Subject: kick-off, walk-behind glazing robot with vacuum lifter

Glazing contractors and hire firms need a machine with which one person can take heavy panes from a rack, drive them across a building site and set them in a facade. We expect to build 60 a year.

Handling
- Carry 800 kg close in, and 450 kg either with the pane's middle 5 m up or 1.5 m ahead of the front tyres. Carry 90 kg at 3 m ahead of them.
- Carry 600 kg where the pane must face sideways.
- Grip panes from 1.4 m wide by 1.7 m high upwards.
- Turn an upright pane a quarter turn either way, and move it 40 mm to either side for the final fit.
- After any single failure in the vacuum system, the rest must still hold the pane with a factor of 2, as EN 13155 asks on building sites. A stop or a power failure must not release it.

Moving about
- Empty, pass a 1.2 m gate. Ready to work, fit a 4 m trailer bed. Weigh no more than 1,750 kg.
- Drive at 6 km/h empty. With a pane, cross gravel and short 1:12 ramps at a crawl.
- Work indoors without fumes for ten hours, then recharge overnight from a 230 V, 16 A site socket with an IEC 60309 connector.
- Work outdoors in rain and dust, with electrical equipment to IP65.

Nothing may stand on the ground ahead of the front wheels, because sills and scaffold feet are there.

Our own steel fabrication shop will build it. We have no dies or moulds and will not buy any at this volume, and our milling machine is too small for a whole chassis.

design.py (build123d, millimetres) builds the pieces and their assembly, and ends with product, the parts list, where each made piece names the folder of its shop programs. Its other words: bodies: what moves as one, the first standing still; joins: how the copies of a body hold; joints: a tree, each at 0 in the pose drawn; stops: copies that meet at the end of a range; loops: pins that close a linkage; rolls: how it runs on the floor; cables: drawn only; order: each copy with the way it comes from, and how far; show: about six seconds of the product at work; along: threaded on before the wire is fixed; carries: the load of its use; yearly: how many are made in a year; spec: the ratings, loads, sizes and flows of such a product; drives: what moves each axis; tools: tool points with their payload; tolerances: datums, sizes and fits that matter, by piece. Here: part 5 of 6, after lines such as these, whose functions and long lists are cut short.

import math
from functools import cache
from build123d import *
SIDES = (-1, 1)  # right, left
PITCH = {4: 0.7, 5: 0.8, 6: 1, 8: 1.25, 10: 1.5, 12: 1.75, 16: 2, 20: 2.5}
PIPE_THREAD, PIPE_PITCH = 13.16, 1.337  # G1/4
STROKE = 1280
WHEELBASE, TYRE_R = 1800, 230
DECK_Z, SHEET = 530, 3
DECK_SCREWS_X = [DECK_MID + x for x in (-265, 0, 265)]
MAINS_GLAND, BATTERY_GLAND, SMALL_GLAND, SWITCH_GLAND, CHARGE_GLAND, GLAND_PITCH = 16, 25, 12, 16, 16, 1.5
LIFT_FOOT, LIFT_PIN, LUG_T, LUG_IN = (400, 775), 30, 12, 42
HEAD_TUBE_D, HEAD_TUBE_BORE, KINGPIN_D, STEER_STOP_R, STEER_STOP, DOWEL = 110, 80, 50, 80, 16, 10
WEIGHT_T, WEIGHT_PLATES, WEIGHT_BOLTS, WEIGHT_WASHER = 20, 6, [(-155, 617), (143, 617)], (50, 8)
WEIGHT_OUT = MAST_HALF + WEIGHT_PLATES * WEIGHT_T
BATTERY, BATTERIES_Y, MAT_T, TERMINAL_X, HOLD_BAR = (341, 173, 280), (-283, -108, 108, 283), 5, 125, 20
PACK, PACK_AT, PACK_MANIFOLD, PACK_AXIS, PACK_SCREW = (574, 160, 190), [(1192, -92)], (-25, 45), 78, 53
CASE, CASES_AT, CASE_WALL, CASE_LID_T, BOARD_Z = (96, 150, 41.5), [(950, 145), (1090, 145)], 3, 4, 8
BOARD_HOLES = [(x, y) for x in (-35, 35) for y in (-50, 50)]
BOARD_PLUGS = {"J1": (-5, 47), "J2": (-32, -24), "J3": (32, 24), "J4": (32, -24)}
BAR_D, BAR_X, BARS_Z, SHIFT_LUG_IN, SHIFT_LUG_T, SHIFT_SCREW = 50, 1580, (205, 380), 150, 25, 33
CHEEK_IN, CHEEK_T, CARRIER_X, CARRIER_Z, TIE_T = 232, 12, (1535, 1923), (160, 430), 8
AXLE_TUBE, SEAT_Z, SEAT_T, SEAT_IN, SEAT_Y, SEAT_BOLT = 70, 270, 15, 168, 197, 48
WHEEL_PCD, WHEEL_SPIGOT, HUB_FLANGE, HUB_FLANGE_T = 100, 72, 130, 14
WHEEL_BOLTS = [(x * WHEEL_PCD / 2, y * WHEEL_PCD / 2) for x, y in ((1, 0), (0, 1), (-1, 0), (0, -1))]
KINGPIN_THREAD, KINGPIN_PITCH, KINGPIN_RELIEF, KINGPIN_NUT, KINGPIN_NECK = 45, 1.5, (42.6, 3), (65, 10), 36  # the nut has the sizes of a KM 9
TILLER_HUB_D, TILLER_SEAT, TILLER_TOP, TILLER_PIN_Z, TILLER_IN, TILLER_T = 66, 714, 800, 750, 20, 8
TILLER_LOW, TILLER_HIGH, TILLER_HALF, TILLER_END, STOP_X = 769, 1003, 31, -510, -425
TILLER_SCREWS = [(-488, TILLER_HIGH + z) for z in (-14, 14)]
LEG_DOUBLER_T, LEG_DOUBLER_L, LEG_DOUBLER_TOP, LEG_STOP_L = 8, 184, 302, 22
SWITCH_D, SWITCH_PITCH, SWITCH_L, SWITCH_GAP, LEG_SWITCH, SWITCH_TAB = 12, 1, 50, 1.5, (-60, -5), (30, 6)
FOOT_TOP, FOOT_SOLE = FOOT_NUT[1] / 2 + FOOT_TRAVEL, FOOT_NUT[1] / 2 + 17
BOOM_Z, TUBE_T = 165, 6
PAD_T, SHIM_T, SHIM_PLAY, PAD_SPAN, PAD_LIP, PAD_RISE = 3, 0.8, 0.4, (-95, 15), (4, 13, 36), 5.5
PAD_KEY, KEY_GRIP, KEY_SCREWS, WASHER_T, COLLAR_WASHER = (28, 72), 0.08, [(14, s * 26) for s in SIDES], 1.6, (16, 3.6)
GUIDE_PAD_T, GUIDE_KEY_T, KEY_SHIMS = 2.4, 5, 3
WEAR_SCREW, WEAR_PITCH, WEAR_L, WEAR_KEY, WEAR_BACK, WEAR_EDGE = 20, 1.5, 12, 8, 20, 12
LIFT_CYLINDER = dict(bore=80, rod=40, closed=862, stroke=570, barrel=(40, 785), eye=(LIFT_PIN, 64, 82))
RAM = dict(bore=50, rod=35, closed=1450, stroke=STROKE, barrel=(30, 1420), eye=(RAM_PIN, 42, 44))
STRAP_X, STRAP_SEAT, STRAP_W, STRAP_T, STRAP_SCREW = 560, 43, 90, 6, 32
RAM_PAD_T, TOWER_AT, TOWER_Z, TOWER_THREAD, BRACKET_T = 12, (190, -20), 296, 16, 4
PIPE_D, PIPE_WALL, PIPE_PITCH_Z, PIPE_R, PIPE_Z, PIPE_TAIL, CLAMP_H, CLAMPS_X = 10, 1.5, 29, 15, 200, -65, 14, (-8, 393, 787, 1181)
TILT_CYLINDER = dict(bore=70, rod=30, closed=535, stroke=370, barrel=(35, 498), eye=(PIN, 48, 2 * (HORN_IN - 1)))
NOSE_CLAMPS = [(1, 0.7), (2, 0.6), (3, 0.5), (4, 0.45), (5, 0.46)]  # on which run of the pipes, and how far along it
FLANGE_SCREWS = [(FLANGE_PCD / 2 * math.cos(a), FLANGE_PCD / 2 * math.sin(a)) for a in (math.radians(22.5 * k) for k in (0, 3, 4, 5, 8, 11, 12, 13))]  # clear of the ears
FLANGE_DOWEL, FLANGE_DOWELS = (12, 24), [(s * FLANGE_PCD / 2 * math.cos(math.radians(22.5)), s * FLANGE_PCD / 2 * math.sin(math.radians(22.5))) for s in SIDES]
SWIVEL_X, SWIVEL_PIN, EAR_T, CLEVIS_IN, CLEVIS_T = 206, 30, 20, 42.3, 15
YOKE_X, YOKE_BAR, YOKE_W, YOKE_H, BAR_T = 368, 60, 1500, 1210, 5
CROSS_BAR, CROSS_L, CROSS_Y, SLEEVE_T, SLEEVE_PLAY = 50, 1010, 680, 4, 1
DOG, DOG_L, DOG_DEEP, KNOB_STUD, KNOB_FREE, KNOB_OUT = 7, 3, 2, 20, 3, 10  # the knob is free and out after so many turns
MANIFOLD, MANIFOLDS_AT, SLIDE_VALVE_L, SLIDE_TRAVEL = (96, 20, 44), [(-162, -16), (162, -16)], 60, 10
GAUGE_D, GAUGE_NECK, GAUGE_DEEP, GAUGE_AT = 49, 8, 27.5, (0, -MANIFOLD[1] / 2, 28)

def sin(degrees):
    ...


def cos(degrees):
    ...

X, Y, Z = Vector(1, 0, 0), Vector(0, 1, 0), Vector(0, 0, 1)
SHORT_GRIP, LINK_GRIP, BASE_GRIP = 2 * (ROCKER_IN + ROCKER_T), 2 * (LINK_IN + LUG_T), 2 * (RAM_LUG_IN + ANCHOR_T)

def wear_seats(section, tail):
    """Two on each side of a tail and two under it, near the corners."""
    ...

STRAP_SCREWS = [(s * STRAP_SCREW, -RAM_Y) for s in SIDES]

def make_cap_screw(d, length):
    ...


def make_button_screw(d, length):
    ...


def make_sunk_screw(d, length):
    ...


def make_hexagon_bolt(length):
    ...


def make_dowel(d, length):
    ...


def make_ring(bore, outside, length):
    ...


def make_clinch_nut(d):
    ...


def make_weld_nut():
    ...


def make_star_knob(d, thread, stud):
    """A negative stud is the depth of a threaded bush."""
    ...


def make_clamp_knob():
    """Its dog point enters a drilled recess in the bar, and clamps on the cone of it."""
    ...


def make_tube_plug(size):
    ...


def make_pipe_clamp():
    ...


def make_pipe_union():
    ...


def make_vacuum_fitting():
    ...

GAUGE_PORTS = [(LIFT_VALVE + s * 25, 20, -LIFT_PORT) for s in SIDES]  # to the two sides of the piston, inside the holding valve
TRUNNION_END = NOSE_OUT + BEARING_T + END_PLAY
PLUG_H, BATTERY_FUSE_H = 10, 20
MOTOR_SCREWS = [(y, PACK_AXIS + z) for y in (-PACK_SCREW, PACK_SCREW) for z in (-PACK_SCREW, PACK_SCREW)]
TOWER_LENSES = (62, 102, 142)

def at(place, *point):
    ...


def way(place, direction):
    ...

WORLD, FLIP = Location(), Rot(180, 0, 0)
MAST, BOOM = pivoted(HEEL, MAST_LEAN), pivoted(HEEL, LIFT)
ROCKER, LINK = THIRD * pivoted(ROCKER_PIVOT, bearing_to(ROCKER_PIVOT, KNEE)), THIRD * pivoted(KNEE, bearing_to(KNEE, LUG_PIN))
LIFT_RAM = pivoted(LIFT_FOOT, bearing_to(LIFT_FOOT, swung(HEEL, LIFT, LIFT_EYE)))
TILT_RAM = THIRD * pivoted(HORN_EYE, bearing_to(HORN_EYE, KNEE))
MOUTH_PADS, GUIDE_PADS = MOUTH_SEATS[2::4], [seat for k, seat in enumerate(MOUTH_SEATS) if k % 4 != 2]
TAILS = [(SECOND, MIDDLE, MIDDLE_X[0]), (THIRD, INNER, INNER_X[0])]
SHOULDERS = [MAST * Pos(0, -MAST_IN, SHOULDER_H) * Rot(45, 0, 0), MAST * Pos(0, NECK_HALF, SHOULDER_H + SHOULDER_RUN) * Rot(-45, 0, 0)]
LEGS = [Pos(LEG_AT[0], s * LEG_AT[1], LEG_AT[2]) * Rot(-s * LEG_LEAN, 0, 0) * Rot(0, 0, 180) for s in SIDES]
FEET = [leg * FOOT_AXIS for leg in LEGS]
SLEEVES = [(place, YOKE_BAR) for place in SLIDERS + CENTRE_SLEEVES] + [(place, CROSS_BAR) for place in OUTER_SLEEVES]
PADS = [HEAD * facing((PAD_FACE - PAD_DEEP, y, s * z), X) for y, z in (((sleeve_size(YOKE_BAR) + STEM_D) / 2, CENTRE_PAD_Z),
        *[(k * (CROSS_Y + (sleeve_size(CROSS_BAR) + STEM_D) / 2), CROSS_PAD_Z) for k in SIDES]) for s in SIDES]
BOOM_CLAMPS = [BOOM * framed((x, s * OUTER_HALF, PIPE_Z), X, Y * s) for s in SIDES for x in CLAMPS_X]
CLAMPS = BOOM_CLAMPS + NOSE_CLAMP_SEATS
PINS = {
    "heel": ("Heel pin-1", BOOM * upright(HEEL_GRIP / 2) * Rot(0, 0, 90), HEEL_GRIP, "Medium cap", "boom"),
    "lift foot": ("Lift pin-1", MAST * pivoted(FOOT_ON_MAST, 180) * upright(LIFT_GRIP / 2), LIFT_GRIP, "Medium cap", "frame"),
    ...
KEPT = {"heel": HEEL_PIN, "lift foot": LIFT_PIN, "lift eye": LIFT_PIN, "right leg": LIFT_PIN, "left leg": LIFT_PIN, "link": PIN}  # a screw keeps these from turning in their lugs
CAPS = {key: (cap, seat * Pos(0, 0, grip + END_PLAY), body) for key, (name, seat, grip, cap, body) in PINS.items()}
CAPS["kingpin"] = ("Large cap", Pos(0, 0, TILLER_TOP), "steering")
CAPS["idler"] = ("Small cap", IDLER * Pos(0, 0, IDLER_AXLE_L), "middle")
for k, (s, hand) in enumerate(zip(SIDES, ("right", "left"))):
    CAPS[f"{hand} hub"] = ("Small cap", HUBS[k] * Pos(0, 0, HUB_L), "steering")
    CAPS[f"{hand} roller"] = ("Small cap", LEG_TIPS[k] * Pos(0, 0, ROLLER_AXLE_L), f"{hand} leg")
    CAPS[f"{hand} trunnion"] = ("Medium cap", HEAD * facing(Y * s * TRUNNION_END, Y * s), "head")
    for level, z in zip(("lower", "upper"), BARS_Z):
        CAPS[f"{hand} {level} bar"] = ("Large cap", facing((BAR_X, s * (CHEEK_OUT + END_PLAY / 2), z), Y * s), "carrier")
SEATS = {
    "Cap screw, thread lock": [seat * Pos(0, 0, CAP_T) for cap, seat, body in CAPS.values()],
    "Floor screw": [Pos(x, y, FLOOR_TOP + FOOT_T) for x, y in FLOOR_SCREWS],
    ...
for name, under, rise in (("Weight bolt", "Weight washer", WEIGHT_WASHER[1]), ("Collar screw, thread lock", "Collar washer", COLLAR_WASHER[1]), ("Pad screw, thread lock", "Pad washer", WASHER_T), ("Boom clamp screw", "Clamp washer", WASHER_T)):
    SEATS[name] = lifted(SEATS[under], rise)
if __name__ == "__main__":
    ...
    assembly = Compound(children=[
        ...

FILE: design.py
        *[place * make_dowel(DOWEL, LEG_STOP_L) for place in SEATS["Leg stop"]],  # Leg stop
        *[place * make_dowel(DOWEL, 30) for place in SEATS["Bearing dowel"]],  # Bearing dowel
        *[place * make_dowel(*FLANGE_DOWEL) for place in SEATS["Flange dowel"]],  # Flange dowel
        *[place * make_cap_screw(6, 10) for place in SEATS["Keeper screw"]],  # Keeper screw
        *[place * make_button_screw(6, 12) for place in SEATS["Base pin screw, thread lock"]],  # Base pin screw, thread lock
        *[place * make_sunk_screw(8, 20) for place in SEATS["Cap screw, thread lock"]],  # Cap screw, thread lock
        *[place * make_cap_screw(8, 12) for place in SEATS["Floor screw"]],  # Floor screw
        *[place * make_cap_screw(8, 12) for place in SEATS["Motor screw"]],  # Motor screw
        *[place * make_cap_screw(5, 10) for place in SEATS["Unit screw"]],  # Unit screw
        *[place * make_button_screw(6, 12) for place in SEATS["Shelf screw, thread lock"]],  # Shelf screw, thread lock
        *[place * make_cap_screw(3, 6) for place in SEATS["Board screw"]],  # Board screw
        *[place * make_cap_screw(6, 50) for place in SEATS["Case screw"]],  # Case screw
        *[place * make_cap_screw(8, 12) for place in SEATS["Bank screw"]],  # Bank screw
        *[place * make_button_screw(6, 12) for place in SEATS["Cover screw, thread lock"]],  # Cover screw, thread lock
        *[place * make_button_screw(6, 12) for place in SEATS["Deck screw, thread lock"]],  # Deck screw, thread lock
        *[place * make_clinch_nut(6) for place in SEATS["Deck nut"]],  # Deck nut
        *[place * make_clinch_nut(6) for place in SEATS["Hatch nut"]],  # Hatch nut
        *[place * make_clinch_nut(6) for place in SEATS["Lid nut"]],  # Lid nut
        *[place * make_clinch_nut(6) for place in SEATS["Tray nut"]],  # Tray nut
        *[place * make_clinch_nut(5) for place in SEATS["Inlet nut"]],  # Inlet nut
        *[place * make_star_knob(32, 6, 16) for place in SEATS["Hatch knob"]],  # Hatch knob
        *[place * make_star_knob(32, 6, 12) for place in SEATS["Deck knob"]],  # Deck knob
        *[place * make_button_screw(6, 12) for place in SEATS["Box screw"]],  # Box screw
        *[place * make_button_screw(8, 16) for place in SEATS["Hold-down screw"]],  # Hold-down screw
        *[place * make_star_knob(32, 6, 12) for place in SEATS["Lid knob"]],  # Lid knob
        *[place * make_cap_screw(5, 10) for place in SEATS["Inlet screw"]],  # Inlet screw
        *[place * make_cap_screw(16, 40) for place in SEATS["Weight bolt"]],  # Weight bolt
        *[place * make_cap_screw(10, 35) for place in SEATS["Shift screw, thread lock"]],  # Shift screw, thread lock
        *[place * make_hexagon_bolt(35) for place in SEATS["Shift rod bolt, thread lock"]],  # Shift rod bolt, thread lock
        *[place * make_hexagon_bolt(35) for place in SEATS["Axle bolt, thread lock"]],  # Axle bolt, thread lock
        *[place * make_button_screw(8, 12) for place in SEATS["Hood screw"]],  # Hood screw
        *[place * make_button_screw(8, 12) for place in SEATS["Skid screw"]],  # Skid screw
        *[place * make_hexagon_bolt(20) for place in SEATS["Wheel bolt"]],  # Wheel bolt
        *[place * make_button_screw(8, 25) for place in SEATS["Tiller screw"]],  # Tiller screw
        *[place * make_button_screw(8, 20) for place in SEATS["Collar screw, thread lock"]],  # Collar screw, thread lock
        *[place * make_button_screw(8, 16) for place in SEATS["Pad screw, thread lock"]],  # Pad screw, thread lock
        *[place * make_ring(8.4, 16, WASHER_T) for place in SEATS["Pad washer"]],  # Pad washer
        *[place * make_button_screw(8, 35) for place in SEATS["Saddle screw, thread lock"]],  # Saddle screw, thread lock
        *[place * make_button_screw(6, 8) for place in SEATS["End screw"]],  # End screw
        *[place * make_cap_screw(8, 10) for place in SEATS["Gauge screw"]],  # Gauge screw
        *[place * make_cap_screw(6, 35) for place in SEATS["Valve screw"]],  # Valve screw
        *[place * make_ring(6.4, 12, WASHER_T) for place in SEATS["Clamp washer"]],  # Clamp washer
        *[place * make_cap_screw(8, 25) for place in SEATS["Shoe screw"]],  # Shoe screw
        *[place * make_button_screw(8, 16) for place in SEATS["Strap screw"]],  # Strap screw
        *[place * make_button_screw(6, 10) for place in SEATS["Chain screw"]],  # Chain screw
        *[place * make_cap_screw(5, 8) for place in SEATS["Sensor screw"]],  # Sensor screw
        *[place * make_pipe_clamp() for place in SEATS["Pipe clamp base"]],  # Pipe clamp base
        *[place * make_pipe_clamp() for place in SEATS["Pipe clamp top"]],  # Pipe clamp top
        *[place * make_button_screw(6, 35) for place in SEATS["Boom clamp screw"]],  # Boom clamp screw
        *[place * make_button_screw(6, 40) for place in SEATS["Nose clamp screw"]],  # Nose clamp screw
        *[place * make_pipe_union() for place in SEATS["Pipe union"]],  # Pipe union
        *[place * make_cap_screw(10, 30) for place in SEATS["Bearing screw, thread lock"]],  # Bearing screw, thread lock
        *[place * make_sunk_screw(10, 25) for place in SEATS["Flange screw, thread lock"]],  # Flange screw, thread lock
        *[place * make_cap_screw(5, 10) for place in SEATS["Manifold screw"]],  # Manifold screw
        *[place * make_weld_nut() for place in SEATS["Weld nut"]],  # Weld nut
        *[place * make_clamp_knob() for place in SEATS["Clamp knob"]],  # Clamp knob
        *[place * make_cap_screw(5, 6) for place in SEATS["Stop screw"]],  # Stop screw
        *[place * make_tube_plug(YOKE_BAR) for place in SEATS["Bar plug"]],  # Bar plug
        *[place * make_tube_plug(CROSS_BAR) for place in SEATS["Crossbar plug"]],  # Crossbar plug
        *[place * make_vacuum_fitting() for place in SEATS["Vacuum fitting"]],  # Vacuum fitting
    ])


# ---- Pieces, joins and order

def copies(name, first=None, last=None):
    """Copies first to last; first alone means 1 to first; neither means all that have a seat."""
    first, last = (1, len(SEATS[name])) if first is None else (1, first) if last is None else (first, last)
    return [f"{name}-{k}" for k in range(first, last + 1)]


def made(material, finish, *names):
    return {name: {"folder": name.lower().replace(" ", "_").replace("-", "_"), "material": material, "finish": finish} for name in names}


def standard(size, *names, finish="zinc flake steel"):
    return {name: {"bought": size, "finish": finish} for name in names}


def unit(sold_as, material, finish, grams, *threads):
    return {"bought": sold_as, "material": material, "finish": finish, "grams": grams, **({"threads": list(threads)} if threads else {})}


def thread(d, start, run, male=False, pitch=None):
    return {"male": male, "d": d, "pitch": pitch or PITCH[d], "from": list(Vector(start)), "to": list(Vector(start) + run)}


ORANGE, ZINC, BLACK, SILVER = "#f9a10f paint", "zinc steel", "black plastic", "#c9ccd1 paint"
S355, S235, ACETAL = "structural steel S355", "mild steel S235", "acetal (POM)"
TRANSAXLE = "transaxle with 24 V 2500 W AC motor and encoder, 45:1 gearbox with differential, spring brake 40 N m"
CYLINDER, SELECTOR = "hydraulic cylinder {}, 210 bar, with holding valve and stroke encoder", ", and 24 V solenoid selector valve"
LIFT_SOLD, TILT_SOLD, RAM_SOLD = (CYLINDER.format("{bore}/{rod} x {stroke}, bushed eyes".format(**size)) + more for size, more in (
    (LIFT_CYLINDER, ", and two G1/4 gauge ports"), (TILT_CYLINDER, SELECTOR + "; port reliefs at 190 bar on the rod side and 100 bar on the bore side"),
    (RAM, SELECTOR + "; a welded twin, with port reliefs at 190 bar")))
SHIFT_SOLD = CYLINDER.format("40/20 x 100, flanged")
ROTATOR = "helical hydraulic rotary actuator 180 degrees, 125 bore, 2800 N m at 210 bar, trunnion mount, with counterbalance valve and angle encoder"
WHEEL = "foam-filled turf wheel 18 x {}-8, 4 x M12 on 100"
SUCTION = "vacuum suction cup 400 mm, flat, EPDM on aluminium plate, hollow M12 stud, 7500 N at -60 kPa"
PACK_SOLD = "hydraulic power pack 24 V 2200 W, gear pump 8 l/min, 210 bar, 7 l tank"
STOP_SOLD = "mushroom emergency stop switch 24 V for a 22 mm hole, 2 NC, IP65"
TILLER_SOLD, TOWER_SOLD = "tiller head 24 V with butterfly throttle and belly switch, IP65", "signal tower 24 V 3 W, three lamps and buzzer, IP65"
ISOLATOR_SOLD = "battery isolator switch 24 V 500 A with key"
REMOTE_SOLD = "radio remote control with three joysticks, a suction button, two release buttons and emergency stop button"
TANK_SOLD = "vacuum reservoir 1.8 l, with check valve, vacuum switch and spring-return 3/2 solenoid valve 24 V 5 W, continuous duty"
SLIDE_SOLD = "3/2 hand slide valve G1/4 for vacuum, with safety catch, for 10 mm tube"
TAPER_SOLD, BALL_SOLD = "taper roller bearing 30210, 50 x 90 x 21.75, greased, with sealing ring", "deep groove ball bearing 6206-2RS, 30 x 62 x 16"
GAUGE_SOLD, CASE_SOLD = "back-entry pressure gauge 50, vacuum -1 to 0 bar, G1/4, with red and green range", "die-cast aluminium enclosure 96 x 150 x 45 with sealed lid, IP67"
BUSH_STRIP = "mild steel strip with sintered bronze and PTFE lining"

PIECES = {
    **made(S355, ORANGE, "Floor", "Rail", "Bulkhead", "Taper wall", "Taper gusset", "Front plate", "Shift lug", "Plinth", "Mast side", "Mast front", "Mast rear", "Mast neck", "Mast shoulder",
           "Mast boss", "Mast rib", "Leg doubler", "Mast lug", "Tail floor", "Tail deck", "Tail end", "Head tube", "Weight boss", "Lower leg lug", "Upper leg lug", "Carrier cheek", "Carrier tie", "Axle seat", "Hood spacer",
           "Axle stem", "Stem cap", "Kingpin", "Rear axle", "Tiller hub", "Tiller plate", "Leg tube", "Pivot boss", "Leg sector", "Foot nut", "Roller axle", "Outer tube", "Middle tube", "Inner tube",
           "Outer collar", "Middle collar", "Collar saddle", "Saddle cheek", "Idler arm", "Idler axle", "Switch tab", "Horn boss",
           "Boom cheek", "Boom doubler", "Boom lug", "Ram pad", "Tail lug", "Collar cheek", "Collar lug", "Nose lug", "Nose plate", "Nose cheek", "Horn", "Clamp post",
           "Trunnion bearing", "Rocker plate", "Rocker boss", "Link plate", "Link back", "Link belly", "Eye gusset", "Deck tab"),
    **made(S235, ORANGE, "Cover angle", "Deck cover", "Valve cover", "Box tub", "Box front", "Box end", "Box lid", "Lid tray", "Skid", "Hood skin", "Hood side", "Fender", "Tiller shelf",
           "Mast cap", "Boom end", "Tower bracket", "Short tray", "Long tray", "Chain strap", "Guide angle", "Chain post"),
    **made(S235, "#c8141e paint", "Counterweight"),
    **made(S235, "black paint", "Hatch"),

    **made(S235, ZINC, "Shelf", "Hold-down", "Weight washer", "Collar washer", "Kingpin washer", "Hub spacer", "Small cap", "Medium cap", "Large cap",
           "Lower boom pipe", "Upper boom pipe", "Straight pipe", "Lower nose pipe", "Upper nose pipe", "Lower valve pipe", "Upper valve pipe"),
    **made(S355, ZINC, "Rear hub", "Swivel flange", "Swivel ear", "Clevis plate", "Yoke gusset", "Swivel boss", "Main bar", "Centre bar", "Crossbar", "Crossbar slider", "Centre sleeve",
           "Outer sleeve", "Long stem", "Short stem", "Pad key", "Guide key"),
    **made("alloy steel 42CrMo4", ZINC, "Heel pin", "Lift pin", "Telescope pin", "Base pin", "Horn pin", "Rocker pin", "Short pin", "Link pin", "Swivel pin"),
    **made("steel C45", "chrome", "Guide bar"),
    **made(ACETAL, "white plastic", "Leg roller"),
    **made(ACETAL, BLACK, "Wide pad", "Narrow pad", "Wide tail pad", "Narrow tail pad", "Guide pad", "Guide shoe", "Chain idler"),
    **made("phosphor bronze", "bronze", "Wear screw"),
    **made("stainless steel 304", "stainless steel", "Wide shim", "Narrow shim", "Key shim"),
    **made("rubber EPDM", "black rubber", "Battery mat", "Tray mat", "Hatch gasket"),
    **made("FR4", "green plastic", "Vacuum board"),
    "Front tyre": unit(WHEEL.format("8.50"), "rubber NR", "black rubber", 19000),
    "Front rim": unit(WHEEL.format("8.50"), "steel", SILVER, 5000),
    "Rear tyre": unit(WHEEL.format("7.00"), "rubber NR", "black rubber", 15500),
    "Rear rim": unit(WHEEL.format("7.00"), "steel", SILVER, 4300),
    "Transaxle": unit(TRANSAXLE, "cast iron", "dark grey paint", 34000, *[thread(12, (k * SEAT_BOLT, s * SEAT_Y, SEAT_Z - TYRE_R), Z * -26) for s in SIDES for k in SIDES]),
    "Traction motor": unit(TRANSAXLE, "steel", "black paint", 22000),
    "Traction brake": unit(TRANSAXLE, "steel", ZINC, 5200),
    "Half shaft": unit(TRANSAXLE, "steel", ZINC, 3200, *[thread(12, p, Z * -HUB_FLANGE_T) for p in WHEEL_BOLTS]),
    "Shift barrel": unit(SHIFT_SOLD, "steel", SILVER, 1900),
    "Shift rod": unit(SHIFT_SOLD, "steel, hard chromed", "chrome", 700, thread(12, Z * (CHEEK_IN - SHIFT_LUG_IN), Z * -26)),
    "Lift barrel": unit(LIFT_SOLD, "steel", SILVER, 17500, *[thread(PIPE_THREAD, port, Y * -14, pitch=PIPE_PITCH) for port in GAUGE_PORTS]),
    "Lift rod": unit(LIFT_SOLD, "steel, hard chromed", "chrome", 10400),
    "Pressure transducer": unit("pressure transducer 0 to 400 bar, 24 V, 4 to 20 mA, two channels, G1/4, IP67", "stainless steel", "stainless steel", 90, thread(PIPE_THREAD, Z * 0, Z * -12, True, PIPE_PITCH)),
    "Telescope barrel": unit(RAM_SOLD, "steel", SILVER, 27500, *[thread(8, (STRAP_X + x, y, STRAP_SEAT), Z * -13) for x, y in STRAP_SCREWS]),
    "Telescope rod": unit(RAM_SOLD, "steel, hard chromed", "chrome", 11300),
    "Tilt barrel": unit(TILT_SOLD, "steel", SILVER, 8500),
    "Tilt rod": unit(TILT_SOLD, "steel, hard chromed", "chrome", 3800),
    "Rotator housing": unit(ROTATOR, "steel", SILVER, 20000, *[thread(8, Y * s * TRUNNION_END, Y * s * -18) for s in SIDES]),
    "Rotator shaft": unit(ROTATOR, "steel", SILVER, 16000, *[thread(10, p, Z * -12.9) for p in FLANGE_SCREWS]),
    "Flow valve": unit("double hydraulic flow control valve block G1/4, 210 bar", "steel", ZINC, 1100),
    "Ball lock pin": unit("ball lock pin 25 x 115, T handle, 270 kN double shear", "stainless steel, precipitation hardened", "stainless steel", 620),
    "Suction pad plate": unit(SUCTION, "aluminium", "aluminium", 1100, thread(12, Z * 0, Z * -14, True)),
    "Suction pad": unit(SUCTION, "rubber EPDM", "#9aabb8 rubber", 1200),
    "Vacuum manifold": unit("vacuum manifold, one inlet and three outlets for 10 mm tube, with 24 V vacuum sensor and a switch input, CAN", "aluminium", "aluminium", 240,
                            thread(PIPE_THREAD, GAUGE_AT, Y * 14, pitch=PIPE_PITCH), thread(PIPE_THREAD, Z * MANIFOLD[2], Z * -8, pitch=PIPE_PITCH)),
    "Slide valve": unit(SLIDE_SOLD, "brass", "nickel", 65, thread(PIPE_THREAD, Z * 0, Z * -7, True, PIPE_PITCH)),
    "Slide valve sleeve": unit(SLIDE_SOLD, "aluminium", "black paint", 22),
    "Vacuum gauge": unit(GAUGE_SOLD, "steel", "black paint", 90, thread(PIPE_THREAD, Z * 0, Z * -11, True, PIPE_PITCH)),
    "Vacuum gauge dial": unit(GAUGE_SOLD, "aluminium", "white paint", 2.4),
    "Short energy chain end": unit("end bracket of energy chain 26 x 46, R 90, 1.0 m", "PA6", BLACK, 35),
    "Long energy chain end": unit("end bracket of energy chain 35 x 82, R 90, 3.0 m", "PA6", BLACK, 62),
    "Power pack": unit(PACK_SOLD, "steel", "dark grey paint", 17000, *[thread(8, (PACK_MANIFOLD[1], y, z), X * -16) for y, z in MOTOR_SCREWS]),
    "Pump motor": unit(PACK_SOLD, "steel", "black paint", 14000),
    "Valve bank": unit("proportional hydraulic valve bank 24 V, four sections, with pressure sensor", "steel", ZINC, 7500),
    "Vacuum pump": unit("diaphragm vacuum pump 24 V 60 W", "aluminium", "dark grey paint", 2300),
    "Vacuum filter": unit("vacuum filter with water trap and drain, for 10 mm tube", "PA6", "grey plastic", 150),
    "Board case": unit(CASE_SOLD, "aluminium", "grey paint", 340, *[thread(3, (x, y, BOARD_Z), Z * -6.5, pitch=0.5) for x, y in BOARD_HOLES]),
    "Case lid": unit(CASE_SOLD, "aluminium", "grey paint", 150, *[thread(SMALL_GLAND, p, Z * CASE_LID_T, pitch=GLAND_PITCH) for p in BOARD_PLUGS.values()]),
    "Vacuum reservoir": unit(TANK_SOLD, "steel", "grey paint", 2020),
    "Suction valve": unit(TANK_SOLD, "brass", BLACK, 180),
    "Charger": unit("battery charger 230 V to 24 V 35 A, with 10 A mains fuse, thermal cut-out and drive-inhibit contact, IP65", "aluminium", "aluminium", 3200),
    "Inverter": unit("AC motor inverter 24 V 250 A, CAN, IP65", "aluminium", BLACK, 1500),
    "Controller": unit("machine controller 24 V with load limiter and safety outputs, CAN, IP67", "aluminium", "dark grey paint", 700),
    "Radio receiver": unit("radio receiver 24 V with stop relay, CAN, IP67", "PA6", BLACK, 400),
    "Contactor": unit("main contactor 24 V 500 A in a sealed case, IP65", "PA6", BLACK, 870),
    "Main fuse": unit("sealed fuse box 24 V with fuses of 350 A, 15 A and 2 x 10 A and a minus stud, IP65", "PA6", "grey plastic", 300),
    "Battery": unit("AGM battery 12 V 134 Ah", "PP", "grey plastic", 41000, *[thread(8, (s * TERMINAL_X, 0, BATTERY[2] + PLUG_H), Z * -14) for s in SIDES]),
    **{name: unit(f"battery terminal fuse {amps} A with M8 stud", "PA6", "red plastic", 45, thread(8, Z * 0, Z * -12, True)) for name, amps in (("Battery fuse", 400), ("Charge fuse", 50))},
    "Isolator": unit(ISOLATOR_SOLD, "PA6", BLACK, 260, thread(22, Z * 14, Z * -14, True, 1.5)),
    "Isolator key": unit(ISOLATOR_SOLD, "PA6", "red plastic", 30),
    **{name: unit(f"lock nut M{d}x1.5", "PA6", BLACK, 3, thread(d, Z * 0, Z * 5, False, 1.5))
       for name, d in (("Isolator nut", 22), ("Tower nut", TOWER_THREAD), ("Mains gland nut", MAINS_GLAND), ("Battery gland nut", BATTERY_GLAND), ("Charge gland nut", CHARGE_GLAND))},
    **{name: unit(f"cable gland M{d}x1.5, IP68", "PA6", BLACK, 10, thread(d, Z * 0, Z * -9, True, 1.5))
       for name, d in (("Mains gland", MAINS_GLAND), ("Battery gland", BATTERY_GLAND), ("Case gland", SMALL_GLAND), ("Charge gland", CHARGE_GLAND))},
    "Switch gland": unit(f"cable gland M{SWITCH_GLAND}x1.5 with an insert for three 4 mm leads, IP68", "PA6", BLACK, 10, thread(SWITCH_GLAND, Z * 0, Z * -9, True, GLAND_PITCH)),
    "Filler plug": unit("blind rubber grommet for a 70 mm hole, 3 mm panel", "rubber EPDM", "black rubber", 22),
    "Loom clip": unit("push-in cable clip for an 8 mm cable and a 6.5 mm hole", "PA6", BLACK, 3),
    "Port grommet": unit("oval rubber grommet 70 x 40, 8 mm panel", "rubber EPDM", "black rubber", 12),
    "Earth tag": unit("ring terminal M8, 2.5 mm2, with toothed washer", "copper", "tin-plated steel", 3),
    "Mains inlet": unit("mains inlet IEC 60309, 230 V 16 A, with flap, IP67", "PA6", "#1560bd plastic", 200),
    "Radio remote": unit(REMOTE_SOLD, "PA6", BLACK, 1780),
    "Remote stop": unit(REMOTE_SOLD, "PA6", "red plastic", 11),
    **{name: unit(REMOTE_SOLD, "PA6", "grey plastic", 3) for name in ("Suction button", "Release button")},
    "Tiller head": unit(TILLER_SOLD, "PA6", "#2c2e33 plastic", 1600, *[thread(8, (x - TILLER_END, s * TILLER_IN, z - TILLER_HIGH), Y * s * -19) for s in SIDES for x, z in TILLER_SCREWS]),
    "Throttle": unit(TILLER_SOLD, "PA6", "#f9a10f plastic", 120),
    "Emergency stop body": unit(STOP_SOLD, "PA6", "yellow plastic", 14, thread(22, Z * -0.5, Z * -12.5, True, 1.5)),
    "Emergency stop head": unit(STOP_SOLD, "PA6", "red plastic", 14),
    "Emergency stop contacts": unit(STOP_SOLD, "PA6", "grey plastic", 32, thread(22, Z * -SHEET, Z * -10, False, 1.5)),
    "Signal tower": unit(TOWER_SOLD, "PC", BLACK, 260, thread(TOWER_THREAD, Z * 0, Z * -12, True, 1.5)),
    "Tower lens": unit(TOWER_SOLD, "PC", "white plastic", 25),
    "Boom angle sensor": unit("inclinometer encoder 24 V, CAN, IP67", "aluminium", BLACK, 120),
    **{name: unit("inductive proximity switch M12x1, 24 V, range 4 mm, with lock nut, IP67", "stainless steel", "stainless steel", 30, thread(SWITCH_D, Z * 0, Z * -deep, True, SWITCH_PITCH))
       for name, deep in (("Leg switch", LUG_T), ("Lock switch", LUG_T), ("Swivel switch", CLEVIS_T))},
    "Leg gauge": unit("bolt-on strain sensor 24 V, 4 to 20 mA, IP67", "stainless steel", "stainless steel", 150),
    "Kingpin nut": unit("self-locking shaft nut M45x1.5", "steel", ZINC, 120, thread(KINGPIN_THREAD, Z * 0, Z * KINGPIN_NUT[1], False, KINGPIN_PITCH)),
    "Tiller pin": unit("slotted spring pin ISO 8752 10 x 60, heavy duty, 70.16 kN", "spring steel", "blackened steel", 22),
    "Steering bearing cup": unit(TAPER_SOLD, "bearing steel 100Cr6", "ground steel", 180),
    "Steering bearing cone": unit(TAPER_SOLD, "bearing steel 100Cr6", "ground steel", 360),
    "Wheel bearing outer ring": unit(BALL_SOLD, "bearing steel 100Cr6", "ground steel", 120),
    "Wheel bearing inner ring": unit(BALL_SOLD, "bearing steel 100Cr6", "ground steel", 80),
    "Foot spindle": unit("levelling spindle M20 x 220 with 70 mm foot and M12 stud", "steel", ZINC, 740, thread(20, Z * FOOT_TOP, Z * (10 - FOOT_SOLE - FOOT_TOP), True),
                         thread(12, Z * (FOOT_TOP + 18), Z * -18, True)),
    "Foot knob": unit("five-lobe grip 63 with M12 bush, thread lock", "PA6", BLACK, 90, thread(12, Z * 0, Z * 20)),
    "Clamp knob": unit("five-lobe grip 50 with M10x25 steel stud, coned dog point 7", "PA6", BLACK, 60, thread(10, Z * 0, Z * -KNOB_STUD, True)),
    **{name: unit(f"five-lobe grip 32 with M6x{stud} stud", "PA6", BLACK, 16, thread(6, Z * 0, Z * -stud, True)) for name, stud in (("Hatch knob", 16), ("Lid knob", 12), ("Deck knob", 12))},
    "Heel bush": unit("flanged composite bush 40 x 44 x 26, flange 53", BUSH_STRIP, "tin-plated steel", 62),
    "Swivel bush": unit("flanged composite bush 30 x 34 x 16, flange 42", BUSH_STRIP, "tin-plated steel", 32),
    "Shift bush": unit("wrapped composite bush 50 x 55 x 25", BUSH_STRIP, "tin-plated steel", 78),
    **{name: unit("wrapped composite bush 30 x 34 x 30", BUSH_STRIP, "tin-plated steel", 45) for name in ("Pivot bush", "Rocker bush")},
    "Lug bush": unit("wrapped composite bush 25 x 28 x 30", BUSH_STRIP, "tin-plated steel", 28),
    "Link bush": unit("wrapped composite bush 25 x 28 x 12", BUSH_STRIP, "tin-plated steel", 11),
    "Trunnion bush": unit("wrapped composite bush 35 x 39 x 20", BUSH_STRIP, "tin-plated steel", 35),
    **{name: unit("twin pipe clamp half 2 x 10, 29 centres", "aluminium", "aluminium", 50) for name in ("Pipe clamp base", "Pipe clamp top")},
    "Pipe union": unit("cutting-ring union 10L with hose tail, ISO 8434-1", "steel", ZINC, 35),
    **{name: unit(f"hardened dowel pin {size}, steel, ISO 8734", "hardened steel, 60 HRC", "ground steel", grams)
       for name, size, grams in (("Leg stop", "10 m6 x 22", 13), ("Bearing dowel", "10 m6 x 30", 18), ("Flange dowel", "12 m6 x 24", 21))},
    "Weld nut": unit("square weld nut M10, DIN 928", S235, ZINC, 13, thread(10, Z * 0, Z * 8)),
    "Bar plug": unit("tube end plug for tube 60 x 60 x 5", "polyethylene", BLACK, 19),
    "Crossbar plug": unit("tube end plug for tube 50 x 50 x 5", "polyethylene", BLACK, 14),
    "Vacuum fitting": unit("push-in pneumatic fitting G1/4, 10 mm tube, straight", "brass", "nickel", 29, thread(PIPE_THREAD, Z * 0, Z * -7, True, PIPE_PITCH)),
    # Every screw goes in with medium thread lock; the pads' studs and the vacuum fittings with thread sealant.
    **standard("ISO2338 16x28", "Steering stop"), **standard("ISO4762 M6x10", "Keeper screw"), **standard("ISO4762 M6x50", "Case screw"), **standard("ISO4762 M8x25", "Shoe screw"),
    **standard("ISO10642 M8x20", "Cap screw, thread lock"), **standard("ISO10642 M10x25", "Flange screw, thread lock"),
    **standard("ISO4762 M3x6", "Board screw"), **standard("ISO4762 M5x8", "Sensor screw"), **standard("ISO4762 M5x10", "Unit screw", "Inlet screw", "Manifold screw"),
    **standard("ISO4762 M5x6", "Stop screw"), **standard("ISO4762 M8x10", "Earth screw", "Gauge screw"), **standard("ISO4762 M8x12", "Floor screw", "Motor screw", "Bank screw"),
    **standard("ISO4762 M10x30", "Bearing screw, thread lock"), **standard("ISO4762 M10x35", "Shift screw, thread lock"), **standard("ISO4762 M16x40", "Weight bolt"),
    **standard("ISO7380 M6x12", "Shelf screw, thread lock", "Cover screw, thread lock", "Deck screw, thread lock", "Base pin screw, thread lock", "Box screw"), **standard("ISO7380 M6x10", "Chain screw"),
    **standard("ISO7380 M6x35", "Boom clamp screw"), **standard("ISO7380 M6x40", "Nose clamp screw"), **standard("ISO7380 M8x12", "Hood screw", "Skid screw"),
    **standard("ISO7380 M8x16", "Hold-down screw", "Pad screw, thread lock", "Strap screw"), **standard("ISO7380 M8x20", "Collar screw, thread lock"), **standard("ISO7380 M8x25", "Tiller screw"),
    **standard("ISO4017 M12x20", "Wheel bolt"), **standard("ISO4017 M12x35", "Axle bolt, thread lock", "Shift rod bolt, thread lock"),
    **standard("ISO7380 M8x35", "Saddle screw, thread lock"), **standard("ISO7380 M6x8", "End screw"), **standard("ISO4762 M6x35", "Valve screw"), **standard("ISO7089 M6", "Clamp washer"),
    **standard("ISO7089 M8", "Pad washer"), **standard("CLINCH M6", "Deck nut", "Hatch nut", "Lid nut", "Tray nut", finish=ZINC), **standard("CLINCH M5", "Inlet nut", finish=ZINC),
}
PIECES["Wear screw"]["threads"] = [thread(WEAR_SCREW, Z * 0, Z * WEAR_L, True, WEAR_PITCH)]
for name, (frame, section, tail) in zip(("Middle tube", "Inner tube"), TAILS):
    PIECES[name]["threads"] = [thread(WEAR_SCREW, at(seat, 0, 0, 0), Vector(way(seat, Z)) * -TUBE_T, pitch=WEAR_PITCH) for seat in wear_seats(section, tail)]


def joined(how, first, *others):
    return [[first, other, how] for other in others]


def paired(how, first, second):
    return [[a, b, how] for a, b in zip(first, second)]


def cap_of(key):
    """The end cap's copy, and its screw's."""
    keys = list(CAPS)
    number = sum(CAPS[k][0] == CAPS[key][0] for k in keys[:keys.index(key) + 1])
    return f"{CAPS[key][0]}-{number}", f"Cap screw, thread lock-{keys.index(key) + 1}"


HANDS = ((1, "right", -1), (2, "left", 1))
BOOM_CLAMP_COUNT, PER_NOSE_SIDE = len(BOOM_CLAMPS), len(NOSE_CLAMPS)
PIPES = ["Lower boom pipe-1", "Upper boom pipe-1", "Straight pipe-1", "Straight pipe-2", "Lower nose pipe-1", "Upper nose pipe-1", "Lower valve pipe-1", "Upper valve pipe-1"]
CLAMP_RUNS = [(1, len(CLAMPS_X)), (len(CLAMPS_X) + 1, BOOM_CLAMP_COUNT), (BOOM_CLAMP_COUNT + 1, BOOM_CLAMP_COUNT + PER_NOSE_SIDE), (BOOM_CLAMP_COUNT + PER_NOSE_SIDE + 1, len(CLAMPS))]
SLEEVE_COPIES = copies("Crossbar slider", 2) + copies("Centre sleeve", 2) + copies("Outer sleeve", 4)
RUNNERS, PAD_WIDTHS = ["Middle tube-1", "Inner tube-1"], ("Wide", "Narrow")
GUIDES_A_MOUTH, SCREWS_A_TAIL = len(GUIDE_PADS) // 2, len(SEATS["Wear screw"]) // 2
MOUTH_FIXINGS = [("Collar washer", "Collar screw, thread lock"), ("Pad washer", "Pad screw, thread lock")]
GAUGE_COPIES = [[f"Vacuum gauge-{n}", f"Vacuum gauge dial-{n}"] for n in (1, 2)]
SLIDE_COPIES = [[f"Slide valve-{n}", f"Slide valve sleeve-{n}"] for n in (1, 2)]
STEMS = copies("Long stem", 2) + copies("Short stem", 4)

# All welds are MAG fillet welds, but for the collars' butt welds, the link's corner welds, the spot-welded lid tray, the stitch-welded guide angles and the projection-welded nuts.
# Wrapped bushes are drawn at their pressed-in size; grommets snap in, and unions bite with a cutting ring under a nut
JOINS = [
    *joined("weld", "Floor-1", "Bulkhead-1", "Front plate-1", "Mast front-1"),
    *joined("weld", "Mast rib-1", "Mast front-1", *copies("Mast side", 2)), *joined("weld", "Mast rear-1", "Tail floor-1", "Tail deck-1"), *joined("weld", "Head tube-1", "Tail floor-1", "Tail deck-1"),
    ["Stem cap-1", "Kingpin-1", "weld"], *joined("weld", "Axle stem-1", "Stem cap-1", "Rear axle-1"),
    ["Box tub-1", "Box front-1", "weld"], ["Box lid-1", "Lid tray-1", "weld"], ["Tray mat-1", "Lid tray-1", "glue"], ["Radio remote-1", "Tray mat-1", "rests"], ["Battery mat-1", "Box tub-1", "rests"],
    *[[battery, "Battery mat-1", "rests"] for battery in copies("Battery", 4)],
    *joined("weld", "Outer tube-1", "Boom doubler-1", "Ram pad-1", "Short tray-1", "Long tray-1"), ["Ram pad-1", "Tower bracket-1", "weld"],
    [*copies("Outer collar", 2), "weld"], [*copies("Middle collar", 2), "weld"], *paired("weld", copies("Middle collar", 2), ["Collar cheek-1", "Saddle cheek-1"]),
    *joined("weld", "Collar saddle-1", *copies("Middle collar", 2), "Collar cheek-1", "Saddle cheek-1", "Collar lug-1"), *joined("weld", "Idler arm-1", "Saddle cheek-1", "Idler axle-1"),
    ["Inner tube-1", "Nose plate-1", "weld"], ["Horn-2", "Chain post-1", "weld"], *joined("weld", "Swivel boss-1", *copies("Swivel ear", 2)),
    *paired("weld", SLEEVE_COPIES, copies("Weld nut")), *paired("weld", SLEEVE_COPIES, copies("Crossbar", 2) + STEMS),
    *[[*gauge, "glue"] for gauge in GAUGE_COPIES], ["Hatch gasket-1", "Hatch-1", "glue"], *joined("press", "Deck cover-1", *copies("Hatch nut"), "Filler plug-1"), *joined("press", "Mast boss-1", *copies("Heel bush")),
    *paired("press", sorted(copies("Cover angle", 2) * len(DECK_SCREWS_X)), copies("Deck nut")), *paired("press", ["Box tub-1", "Box front-1"], copies("Lid nut")),
    *joined("press", "Box tub-1", *copies("Inlet nut")), *paired("press", ["Short tray-1"] * 2 + ["Long tray-1"] * 2, copies("Tray nut")), *paired("press", copies("Taper wall", 2), copies("Port grommet")),
    *joined("press", "Head tube-1", *copies("Steering bearing cup", 2)), ["Stem cap-1", "Steering stop-1", "press"], *joined("press", "Tiller pin-1", "Kingpin-1", "Tiller hub-1"),
    *paired("press", RUNNERS, [f"{width} tail pad-1" for width in PAD_WIDTHS]), *paired("press", copies("Pad key"), [f"{width} pad-1" for width in PAD_WIDTHS]),
    *paired("press", copies("Guide key"), copies("Guide pad", len(GUIDE_PADS))), *joined("press", "Long tray-1", *copies("Loom clip")),
    *paired("press", sorted(copies("Pivot boss", 2) * 2), copies("Pivot bush")), *joined("press", "Rocker boss-1", *copies("Rocker bush")),
    ["Rotator housing-1", "Lug bush-1", "press"], *joined("press", "Swivel flange-1", *copies("Flange dowel")),
    *paired("press", ["Main bar-1"] * 2 + copies("Centre bar", 2), copies("Bar plug")), *paired("press", sorted(copies("Crossbar", 2) * 2), copies("Crossbar plug")),
    *paired("crimp", [pipe for pipe in PIPES for end in SIDES], copies("Pipe union")),
    *[[pipe, top, "clamp"] for k, pipe in enumerate(PIPES) for top in copies("Pipe clamp top", *CLAMP_RUNS[k // 2])],
]
for n, hand, s in HANDS:
    both = (2 * n - 1, 2 * n)
    JOINS += [
        *joined("weld", f"Mast side-{n}", "Floor-1", "Bulkhead-1", "Mast front-1", "Mast rear-1", "Tail floor-1", "Tail deck-1", "Tail end-1", *copies("Weight boss", 2),
                f"Mast shoulder-{n}", f"Taper gusset-{n}", f"Taper wall-{n}"),
        *joined("weld", f"Mast neck-{n}", "Mast front-1", "Mast rear-1", "Mast boss-1", "Mast cap-1", f"Mast shoulder-{n}"), [f"Mast lug-{n}", "Mast front-1", "weld"],
        *joined("weld", f"Taper wall-{n}", "Floor-1", "Bulkhead-1"), [f"Taper gusset-{n}", "Bulkhead-1", "weld"], [f"Shift lug-{n}", "Front plate-1", "weld"], [f"Plinth-{n}", "Front plate-1", "weld"],
        *joined("weld", f"Eye gusset-{n}", "Front plate-1", f"Rail-{n}"), [f"Deck tab-{n}", f"Taper wall-{n}", "weld"],
        *joined("weld", f"Rail-{n}", "Floor-1", "Bulkhead-1", "Front plate-1", f"Cover angle-{n}", f"Plinth-{n}", f"Leg doubler-{n}"), *joined("weld", f"Leg doubler-{n}", f"Lower leg lug-{n}", f"Upper leg lug-{n}"),
        *joined("weld", f"Box end-{n}", "Box tub-1", "Box front-1"), *joined("weld", f"Carrier cheek-{n}", "Carrier tie-1", f"Axle seat-{n}", *copies("Hood spacer", *both)),
        *joined("weld", f"Hood side-{n}", "Hood skin-1", f"Fender-{n}"), *joined("weld", f"Tiller plate-{n}", "Tiller hub-1", "Tiller shelf-1"),
        *joined("weld", f"Leg tube-{n}", f"Pivot boss-{n}", f"Leg sector-{n}", f"Leg sector-{n + 2}", f"Foot nut-{n}", f"Roller axle-{n}"),
        *joined("weld", f"Pivot boss-{n}", f"Leg sector-{n}", f"Leg sector-{n + 2}"), [f"Lower leg lug-{n}", f"Switch tab-{n}", "weld"], *joined("weld", f"Horn boss-{n}", f"Horn-{n}", f"Nose cheek-{n}"),
        *joined("weld", "Outer tube-1", f"Outer collar-{n}", f"Boom cheek-{n}", f"Guide angle-{n}"), [f"Boom lug-{n}", "Boom doubler-1", "weld"], [f"Tail lug-{n}", "Ram pad-1", "weld"],
        [f"Middle collar-{n}", "Middle tube-1", "weld"], *joined("weld", "Nose plate-1", f"Nose cheek-{n}", f"Horn-{n}", f"Nose lug-{n}"), *joined("weld", f"Horn-{n}", *copies("Clamp post", *both)),
        [f"Rocker plate-{n}", "Rocker boss-1", "weld"], *joined("weld", f"Link plate-{n}", "Link back-1", "Link belly-1"), [f"Swivel ear-{n}", "Swivel flange-1", "weld"],
        *joined("weld", f"Centre bar-{n}", "Main bar-1", f"Clevis plate-{n}", f"Yoke gusset-{n}"), [f"Yoke gusset-{n}", f"Clevis plate-{n}", "weld"],
        *joined("press", f"Shift lug-{n}", *copies("Shift bush", *both)), *joined("press", f"Rear hub-{n}", *copies("Wheel bearing outer ring", *both)),
        [f"Upper leg lug-{n}", f"Leg stop-{n}", "press"], [f"Trunnion bearing-{n}", f"Trunnion bush-{n}", "press"], [f"Link plate-{n}", f"Link bush-{n}", "press"],
        [f"Clevis plate-{n}", f"Swivel bush-{n}", "press"], *joined("press", f"Nose cheek-{n}", *copies("Bearing dowel", *both)),
    ]


def put(direction, travel, *names):
    return {"put": list(names), "from": [round(v, 6) for v in Vector(direction)], "travel": travel}


def first(*names):
    return {"put": list(names)}


def group(name, *steps):
    return {"group": name, "steps": list(steps)}


def either(frame, travel, *names):
    """The right and the left copy of each, from their own sides."""
    return [put(way(frame, Y * s), travel, f"{name}-{n}") for name in names for n, hand, s in HANDS]


def singly(steps):
    return [{**step, "put": [name]} for step in steps for name in step["put"]]


def seated(name, start=1, end=None, travel=60, side=Z):
    """Steps that put these copies in along their own axes."""
    ways = {}
    for k in range(start, (end or len(SEATS[name])) + 1):
        ways.setdefault(tuple(v + 0 for v in way(SEATS[name][k - 1], side)), []).append(f"{name}-{k}")
    return [put(direction, travel, *names) for direction, names in ways.items()]


def capped(*keys):
    return [put(way(CAPS[key][1], Z), 40, copy) for key in keys for copy in cap_of(key)]


def pinned(key):
    name, seat, grip = PINS[key][:3]
    kept = [list(KEPT).index(key) + 1] if key in KEPT else []
    return [put(way(seat, -Z), grip + 5, name), *[step for k in kept for step in seated("Keeper screw", k, k, 20)], *capped(key)]


def piped(run, side):
    """Unions on two pipes, then clamp bases, pipes and clamp tops on one side."""
    steps = []
    for k in (2 * run, 2 * run + 1):
        steps += [group(PIPES[k], first(PIPES[k]), *seated("Pipe union", 2 * k + 1, 2 * k + 2, 20))]
    return [*steps, *seated("Pipe clamp base", *CLAMP_RUNS[run]), put(side, 150, *[f"@{pipe}" for pipe in PIPES[2 * run:2 * run + 2]]), *seated("Pipe clamp top", *CLAMP_RUNS[run], side=-Z)]


def mouth_pads(k):
    width, guides = PAD_WIDTHS[k], range(GUIDES_A_MOUTH * k + 1, GUIDES_A_MOUTH * (k + 1) + 1)
    steps = [group(f"{width} pad", first(f"{width} pad-1"), *seated(f"{width} shim", 1, 1, 10), *seated("Pad key", k + 1, k + 1, 10)), put(ALONG, PAD_KEY[0] - PAD_SPAN[0] + 10, f"@{width} pad")]
    for n in guides:
        shims = singly(seated("Key shim", KEY_SHIMS * (n - 1) + 1, KEY_SHIMS * n, 10))
        steps += [group(f"guide {n}", first(f"Guide pad-{n}"), *seated("Guide key", n, n, 10), *shims), put(ALONG, PAD_KEY[0] + 10, f"@guide {n}")]
    return [*steps, *[step for name in MOUTH_FIXINGS[k] for step in seated(name)]]


def tail_pads(k):
    return [put(ABOVE, 20, f"{PAD_WIDTHS[k]} shim-2"), put(ABOVE, 20, f"{PAD_WIDTHS[k]} tail pad-1"), *seated("Wear screw", SCREWS_A_TAIL * k + 1, SCREWS_A_TAIL * (k + 1), 20, -Z)]


def case_steps(n):
    screws = (4 * n - 3, 4 * n)
    return [put(Z, 50, f"Board case-{n}"), put(Z, 50, f"Vacuum board-{n}"), *seated("Board screw", *screws), put(Z, 20, f"Case lid-{n}"), *seated("Case screw", *screws), *seated("Case gland", *screws)]


def pad_pieces(k):
    """What lies in the mouth of the outer or middle boom, and what is fixed to the tail that runs in it."""
    def share(name, count):
        return copies(name, count * k + 1, count * (k + 1))

    width = PAD_WIDTHS[k]
    return ([f"{width} pad-1", f"{width} shim-1", *share("Pad key", 1), *share("Guide pad", GUIDES_A_MOUTH), *share("Guide key", GUIDES_A_MOUTH), *share("Key shim", KEY_SHIMS * GUIDES_A_MOUTH),
             *[piece for name in MOUTH_FIXINGS[k] for piece in copies(name)]],
            [f"{width} tail pad-1", f"{width} shim-2", *share("Wear screw", SCREWS_A_TAIL)])


def leg_steps(n, hand, s):
    up, out = Vector(way(LEGS[n - 1], Z)), way(LEGS[n - 1], X)
    return [group(f"{hand} leg", first(f"Leg tube-{n}"), put(up, 100, f"Pivot boss-{n}"), put(up, 30, f"Leg sector-{n}"), put(-up, 30, f"Leg sector-{n + 2}"), put(way(FEET[n - 1], Z), 100, f"Foot nut-{n}"),
                  put(out, 40, f"Roller axle-{n}"), *seated("Pivot bush", 2 * n - 1, 2 * n), *[put(out, 100, roller) for roller in copies("Leg roller", 2 * n - 1, 2 * n)], *capped(f"{hand} roller"),
                  put(way(FEET[n - 1], -Z), 240, f"Foot spindle-{n}"), put(way(FEET[n - 1], Z), 40, f"Foot knob-{n}"), *seated("Leg gauge", n, n, 20), *seated("Gauge screw", 2 * n - 1, 2 * n)),
            put(way(LEGS[n - 1], Y * -s), 200, f"@{hand} leg"), *pinned(f"{hand} leg"), *seated("Leg stop", n, n), put(up, 150, f"Ball lock pin-{n + 1}"),
            *seated("Leg switch", n, n, 20), *seated("Lock switch", n, n, 20), *seated("Switch gland", n, n, 20)]


def rear_wheel_steps(n, hand, s):
    rings = [[f"Wheel bearing outer ring-{k}", f"Wheel bearing inner ring-{k}"] for k in (2 * n - 1, 2 * n)]
    return [group(f"{hand} hub", first(f"Rear hub-{n}"), put(Y * -s, 30, *rings[0]), put(Y * s, 80, f"Hub spacer-{n}"), put(Y * s, 30, *rings[1])),
            put(Y * s, 100, f"@{hand} hub"), *capped(f"{hand} hub"), put(Y * s, 250, f"Rear tyre-{n}", f"Rear rim-{n}"), *seated("Wheel bolt", 4 * n + 5, 4 * n + 8)]


def holder_steps(k):
    return group(f"holder {k}", first(SLEEVE_COPIES[k]), *seated("Weld nut", k + 1, k + 1), put(X if k < 2 else Y * (-1 if k in (4, 5) else 1), 60, (copies("Crossbar", 2) + STEMS)[k]))


ALONG, ABOVE, UP_MAST, MAST_AHEAD = (Vector(way(frame, axis)) for frame, axis in ((BOOM, X), (BOOM, Z), (MAST, Z), (MAST, X)))
# Each weldment takes its clinch nuts before welding, and is bored and coated before anything is fitted to it. The frame stands on trestles,
# boom and head go together closed and level, and hoses and leads are laid before the covers go on
ORDER = [
    # Frame weldment
    first("Floor-1"), put(Z, 100, *copies("Mast side", 2)), put(UP_MAST, 800, "Mast rear-1"), put(UP_MAST, 450, *copies("Mast neck", 2)), put(MAST_AHEAD, 100, "Mast rib-1"), put(MAST_AHEAD, 100, "Mast front-1"),
    *[put(way(place, Z), 60, f"Mast shoulder-{k + 1}") for k, place in enumerate(SHOULDERS)], put(Y, 130, "Mast boss-1"), put(UP_MAST, 120, "Mast cap-1"), put(MAST_AHEAD, 60, *copies("Mast lug", 2)),
    put(-X, 550, "Tail floor-1"), put(Y, 2 * WEIGHT_OUT, *copies("Weight boss", 2)), put(-X, 500, "Tail deck-1"), put(Z, 240, "Head tube-1"), put(-X, 50, "Tail end-1"), put(X, 50, "Bulkhead-1"),
    *either(WORLD, 160, "Taper gusset", "Taper wall"), put(Z, 20, *copies("Deck tab", 2)), put(Z, 400, *copies("Rail", 2)), put(X, 50, "Front plate-1"), *either(WORLD, 100, "Eye gusset"),
    put(X, 50, *copies("Shift lug", 2)), put(Z, 160, *copies("Plinth", 2)),
    put(Z, 250, *copies("Cover angle", 2)), *seated("Deck nut", travel=10), *either(WORLD, 60, "Leg doubler", "Lower leg lug", "Upper leg lug"), put(-Z, 30, *copies("Switch tab", 2)),
    *[put(way(seat, Z * -s), 20, name) for s, seat, name in zip(SIDES, SEATS["Port grommet"], copies("Port grommet"))],
    *seated("Heel bush"), *seated("Shift bush"), put(-Z, 30, "Steering bearing cup-1"), put(Z, 30, "Steering bearing cup-2"),
    # Oil, vacuum and electrics
    group("power pack", first("Power pack-1", "Pump motor-1"), *seated("Motor screw", travel=240)), put(Z, 400, "@power pack"), put(Z, 400, *copies("Vacuum pump", 2), "Charger-1"),
    *[put(Z, 400, f"Vacuum reservoir-{n}", f"Suction valve-{n}") for n in (1, 2)], *seated("Floor screw"),
    *seated("Earth tag"), *seated("Earth screw"),
    group("shelf", first("Shelf-1"), *case_steps(1), *case_steps(2),
          put(Z, 120, *copies("Vacuum filter", 2), *copies("Inverter", 2), "Controller-1", "Radio receiver-1", "Contactor-1", "Main fuse-1"), *seated("Unit screw")),
    put(Z, 260, "@shelf"), *seated("Shelf screw, thread lock"), put(Y, 20, "Isolator-1"), put(-Y, 30, "Isolator nut-1"), put(-Y, 50, "Isolator key-1"),
    put(-MAST_AHEAD, 40, "Valve bank-1"), *seated("Bank screw"), put(-X, 130, "Valve cover-1"), *seated("Cover screw, thread lock"),
    group("deck", first("Deck cover-1"), *seated("Hatch nut"), *seated("Mains gland"), *seated("Mains gland nut"), put(Z, 20, "Filler plug-1")), put(Z, 180, "@deck"), *seated("Deck screw, thread lock"),
    *seated("Deck knob"), group("hatch", first("Hatch-1"), put(-Z, 20, "Hatch gasket-1")), put(Z, 40, "@hatch"), *seated("Hatch knob"),
    # Front axle
    {"put": ["Shift barrel-1", "Shift rod-1"], "path": [[0, -90, 0], [150, 0, 0]]}, *seated("Shift screw, thread lock"),
    group("carrier", first("Carrier tie-1"), *either(WORLD, 50, "Carrier cheek"), put(Z, 170, *copies("Axle seat", 2)), *seated("Hood spacer"),
          put(-Z, 380, "Transaxle-1", "Traction motor-1", "Traction brake-1", *copies("Half shaft", 2)), *seated("Axle bolt, thread lock"), put(X, 250, "Skid-1"), *seated("Skid screw")),
    put(X, 150, "@carrier"), put(Y, 500, *copies("Guide bar", 2)), *capped(*[key for key in CAPS if key.endswith("bar")]), *seated("Shift rod bolt, thread lock"),
    group("hood", first("Hood skin-1"), *either(WORLD, 50, "Hood side", "Fender")), put(Z, 400, "@hood"), *seated("Hood screw"),
    *[put(Y * s, 250, f"Front tyre-{n}", f"Front rim-{n}") for n, hand, s in HANDS], *seated("Wheel bolt", 1, 8),
    # Steering, legs and counterweights
    group("rear axle", first("Stem cap-1"), put(Z, 50, "Kingpin-1"), put(-Z, 50, "Axle stem-1"), put(Y, 250, "Rear axle-1"), put(Z, 30, "Steering stop-1"),
          put(Z, 340, "Kingpin washer-1"), put(Z, 340, "Steering bearing cone-1")),
    put(-Z, 340, "@rear axle"), put(Z, 140, "Steering bearing cone-2"), put(Z, 110, "Kingpin nut-1"),
    group("tiller", first("Tiller hub-1"), put(-X, 50, *copies("Tiller plate", 2)), put(Z, 30, "Tiller shelf-1"), put(Z, 30, "Emergency stop body-1", "Emergency stop head-1"),
          put(-Z, 130, "Emergency stop contacts-1"), put(-X, 60, "Tiller head-1", "Throttle-1"), *seated("Tiller screw")),
    put(Z, 110, "@tiller"), *capped("kingpin"), put(Y, 80, "Tiller pin-1"),
    *[step for hand in HANDS for step in rear_wheel_steps(*hand)], *[step for hand in HANDS for step in leg_steps(*hand)],
    *[put(Y * s, 300, plate) for n, hand, s in HANDS for plate in copies("Counterweight", (n - 1) * WEIGHT_PLATES + 1, n * WEIGHT_PLATES)], *seated("Weight washer"), *seated("Weight bolt"),
    # Battery box
    group("box", first("Box tub-1"), put(X, 50, "Box front-1"), *either(WORLD, 50, "Box end"), *seated("Lid nut"), *seated("Inlet nut"),
          put(-X, 40, "Mains inlet-1"), *seated("Inlet screw"), *seated("Battery gland"), *seated("Battery gland nut"), *seated("Charge gland"), *seated("Charge gland nut")),
    put(Z, 300, "@box"), *seated("Box screw"),
    put(Z, 350, "Battery mat-1"), put(Z, 350, *copies("Battery", 4)), put(Z, 30, "Battery fuse-1", "Charge fuse-1"), put(Z, 60, "Hold-down-1"), *seated("Hold-down screw"),
    group("lid", first("Box lid-1"), put(Z, 40, "Lid tray-1"), put(Z, 50, "Tray mat-1")), put(Z, 70, "@lid"), *seated("Lid knob"),
    # Boom
    group("inner boom", first("Nose plate-1"), put(-ALONG, 50, "Inner tube-1"), put(-ALONG, 60, *copies("Nose lug", 2)), put(ABOVE, 260, *copies("Horn", 2)), *either(BOOM, 50, "Horn boss", "Nose cheek"),
          *seated("Clamp post"), put(Y, 50, "Chain post-1"), *tail_pads(1)),
    group("middle boom", first("Middle tube-1"), *either(BOOM, 80, "Middle collar"), put(ABOVE, 40, "Collar saddle-1"), put(ABOVE, 60, "Collar cheek-1", "Collar lug-1", "Saddle cheek-1"),
          put(Y, 30, "Idler arm-1"), put(Y, 30, "Idler axle-1"), put(Y, 110, "Chain idler-1"), *capped("idler"), *tail_pads(0)),

    group("boom", first("Outer tube-1"), *either(BOOM, 80, "Outer collar", "Boom cheek"), put(-ABOVE, 40, "Boom doubler-1"), put(-ABOVE, 60, *copies("Boom lug", 2)),
          put(ABOVE, 40, "Ram pad-1", *copies("Guide angle", 2)), put(ABOVE, 60, *copies("Tail lug", 2), "Tower bracket-1"), put(-Y, 50, "Short tray-1"), put(Y, 50, "Long tray-1"), *seated("Tray nut"),
          put(ALONG, 550, "@middle boom"), *mouth_pads(0), put(ALONG, 605, "@inner boom"), *mouth_pads(1), *seated("Saddle screw, thread lock"), put(-ALONG, 40, "Boom end-1"), *seated("End screw"),
          {"put": ["Telescope barrel-1", *copies("Telescope rod", 2)], "path": [list((ABOVE * sin(25) - ALONG * cos(25)) * 200), list(ALONG * -400), list(ABOVE * 300)]},
          put(-ALONG, STROKE + 50, "Guide shoe-1"), *pinned("ram tail"), put(-Y, BASE_GRIP + 5, "Base pin-1"), *seated("Base pin screw, thread lock"), *pinned("ram nose"),
          *seated("Shoe screw"), put(ABOVE, 120, "Chain strap-1"), *seated("Strap screw"), *seated("Loom clip", travel=20, side=-Z),
          *piped(0, -Y), *piped(1, Y), *seated("Clamp washer"), *seated("Boom clamp screw"),
          *singly([put(ABOVE, 50, *copies("Short energy chain end", 2), *copies("Long energy chain end", 2))]), *seated("Chain screw"),
          put(ABOVE, 40, "Signal tower-1", *copies("Tower lens", len(TOWER_LENSES))), put(-ABOVE, 12, "Tower nut-1"), put(ABOVE, 40, "Boom angle sensor-1"), *seated("Sensor screw")),
    put(ABOVE, 200, "@boom"), *pinned("heel"), put(way(LIFT_RAM, -Z), 200, "Lift barrel-1", "Lift rod-1"), *pinned("lift foot"), *pinned("lift eye"), *seated("Pressure transducer"),
    # Head
    group("rotator", first("Rotator housing-1", "Rotator shaft-1"), *seated("Lug bush")), put(ABOVE, 350, "@rotator"), *seated("Bearing dowel"),
    *[step for n, hand, s in HANDS for step in (group(f"{hand} bearing", first(f"Trunnion bearing-{n}"), put(Y * s, 30, f"Trunnion bush-{n}")), put(Y * s, 40, f"@{hand} bearing"))],
    *seated("Bearing screw, thread lock"), *capped("right trunnion", "left trunnion"),
    group("rocker", first("Rocker boss-1"), *either(BOOM, 30, "Rocker plate"), *seated("Rocker bush")), put(ABOVE, 250, "@rocker"), *pinned("rocker"),
    group("link", first("Link plate-1"), put(Y, 30, "Link back-1", "Link belly-1"), put(Y, 30, "Link plate-2"), *seated("Link bush")), put(way(LINK, Z), 200, "@link"), *pinned("link"),
    put(way(TILT_RAM, Z), 150, "Tilt barrel-1", "Tilt rod-1"), *pinned("horn"), *pinned("knee"),
    *piped(2, -Y), *piped(3, Y), *seated("Nose clamp screw"), put(Y, 50, "Flow valve-1"), *seated("Valve screw"),
    group("swivel block", first("Swivel flange-1"), put(X, 50, *copies("Swivel ear", 2)), put(X, 130, "Swivel boss-1"), *seated("Flange dowel", side=-Z)), put(X, 50, "@swivel block"), *seated("Flange screw, thread lock"),
    # Yoke
    *[holder_steps(k) for k in range(len(SLEEVES))],
    group("yoke", first("Main bar-1"), *[put(Z * s, 50, f"Centre bar-{n}") for n, hand, s in HANDS], put(-X, 80, *copies("Clevis plate", 2)), put(-X, 80, *copies("Yoke gusset", 2)),
          *seated("Swivel bush", travel=20), put(-Z, 40, *copies("Vacuum manifold", 2)), *seated("Manifold screw"), *seated("Swivel switch"),
          *[put(-X, 30, *gauge) for gauge in GAUGE_COPIES], *[put(-Z, 30, *valve) for valve in SLIDE_COPIES]),
    put(X, 140, "@yoke"), *pinned("swivel"), put(Z, 160, "Ball lock pin-1"),
    put(-Y, 140, "@holder 0"), put(Y, 140, "@holder 1"), put(-Z, 120, "@holder 2", "@holder 4", "@holder 6"), put(Z, 120, "@holder 3", "@holder 5", "@holder 7"),
    *singly(seated("Clamp knob")), *seated("Stop screw"), *seated("Bar plug"), *seated("Crossbar plug"), *singly(seated("Vacuum fitting")),
    *[put(X, 40, f"Suction pad plate-{k + 1}", f"Suction pad-{k + 1}") for k in range(len(PADS))],
    put(Z, 60, "Radio remote-1", "Remote stop-1", "Suction button-1", *copies("Release button", 2)),
]

BODIES = {
    "frame": ["Floor-1"],
    "carrier": [*copies("Carrier cheek", 2), "Carrier tie-1", *copies("Axle seat", 2), *copies("Hood spacer"), *copies("Guide bar", 2), "Skid-1", "Hood skin-1", *copies("Hood side", 2),
                *copies("Fender", 2), "Transaxle-1", "Traction motor-1", "Traction brake-1", "Shift rod-1", *copies("Shift rod bolt, thread lock"), *copies("Axle bolt, thread lock"),
                *copies("Hood screw"), *copies("Skid screw")],
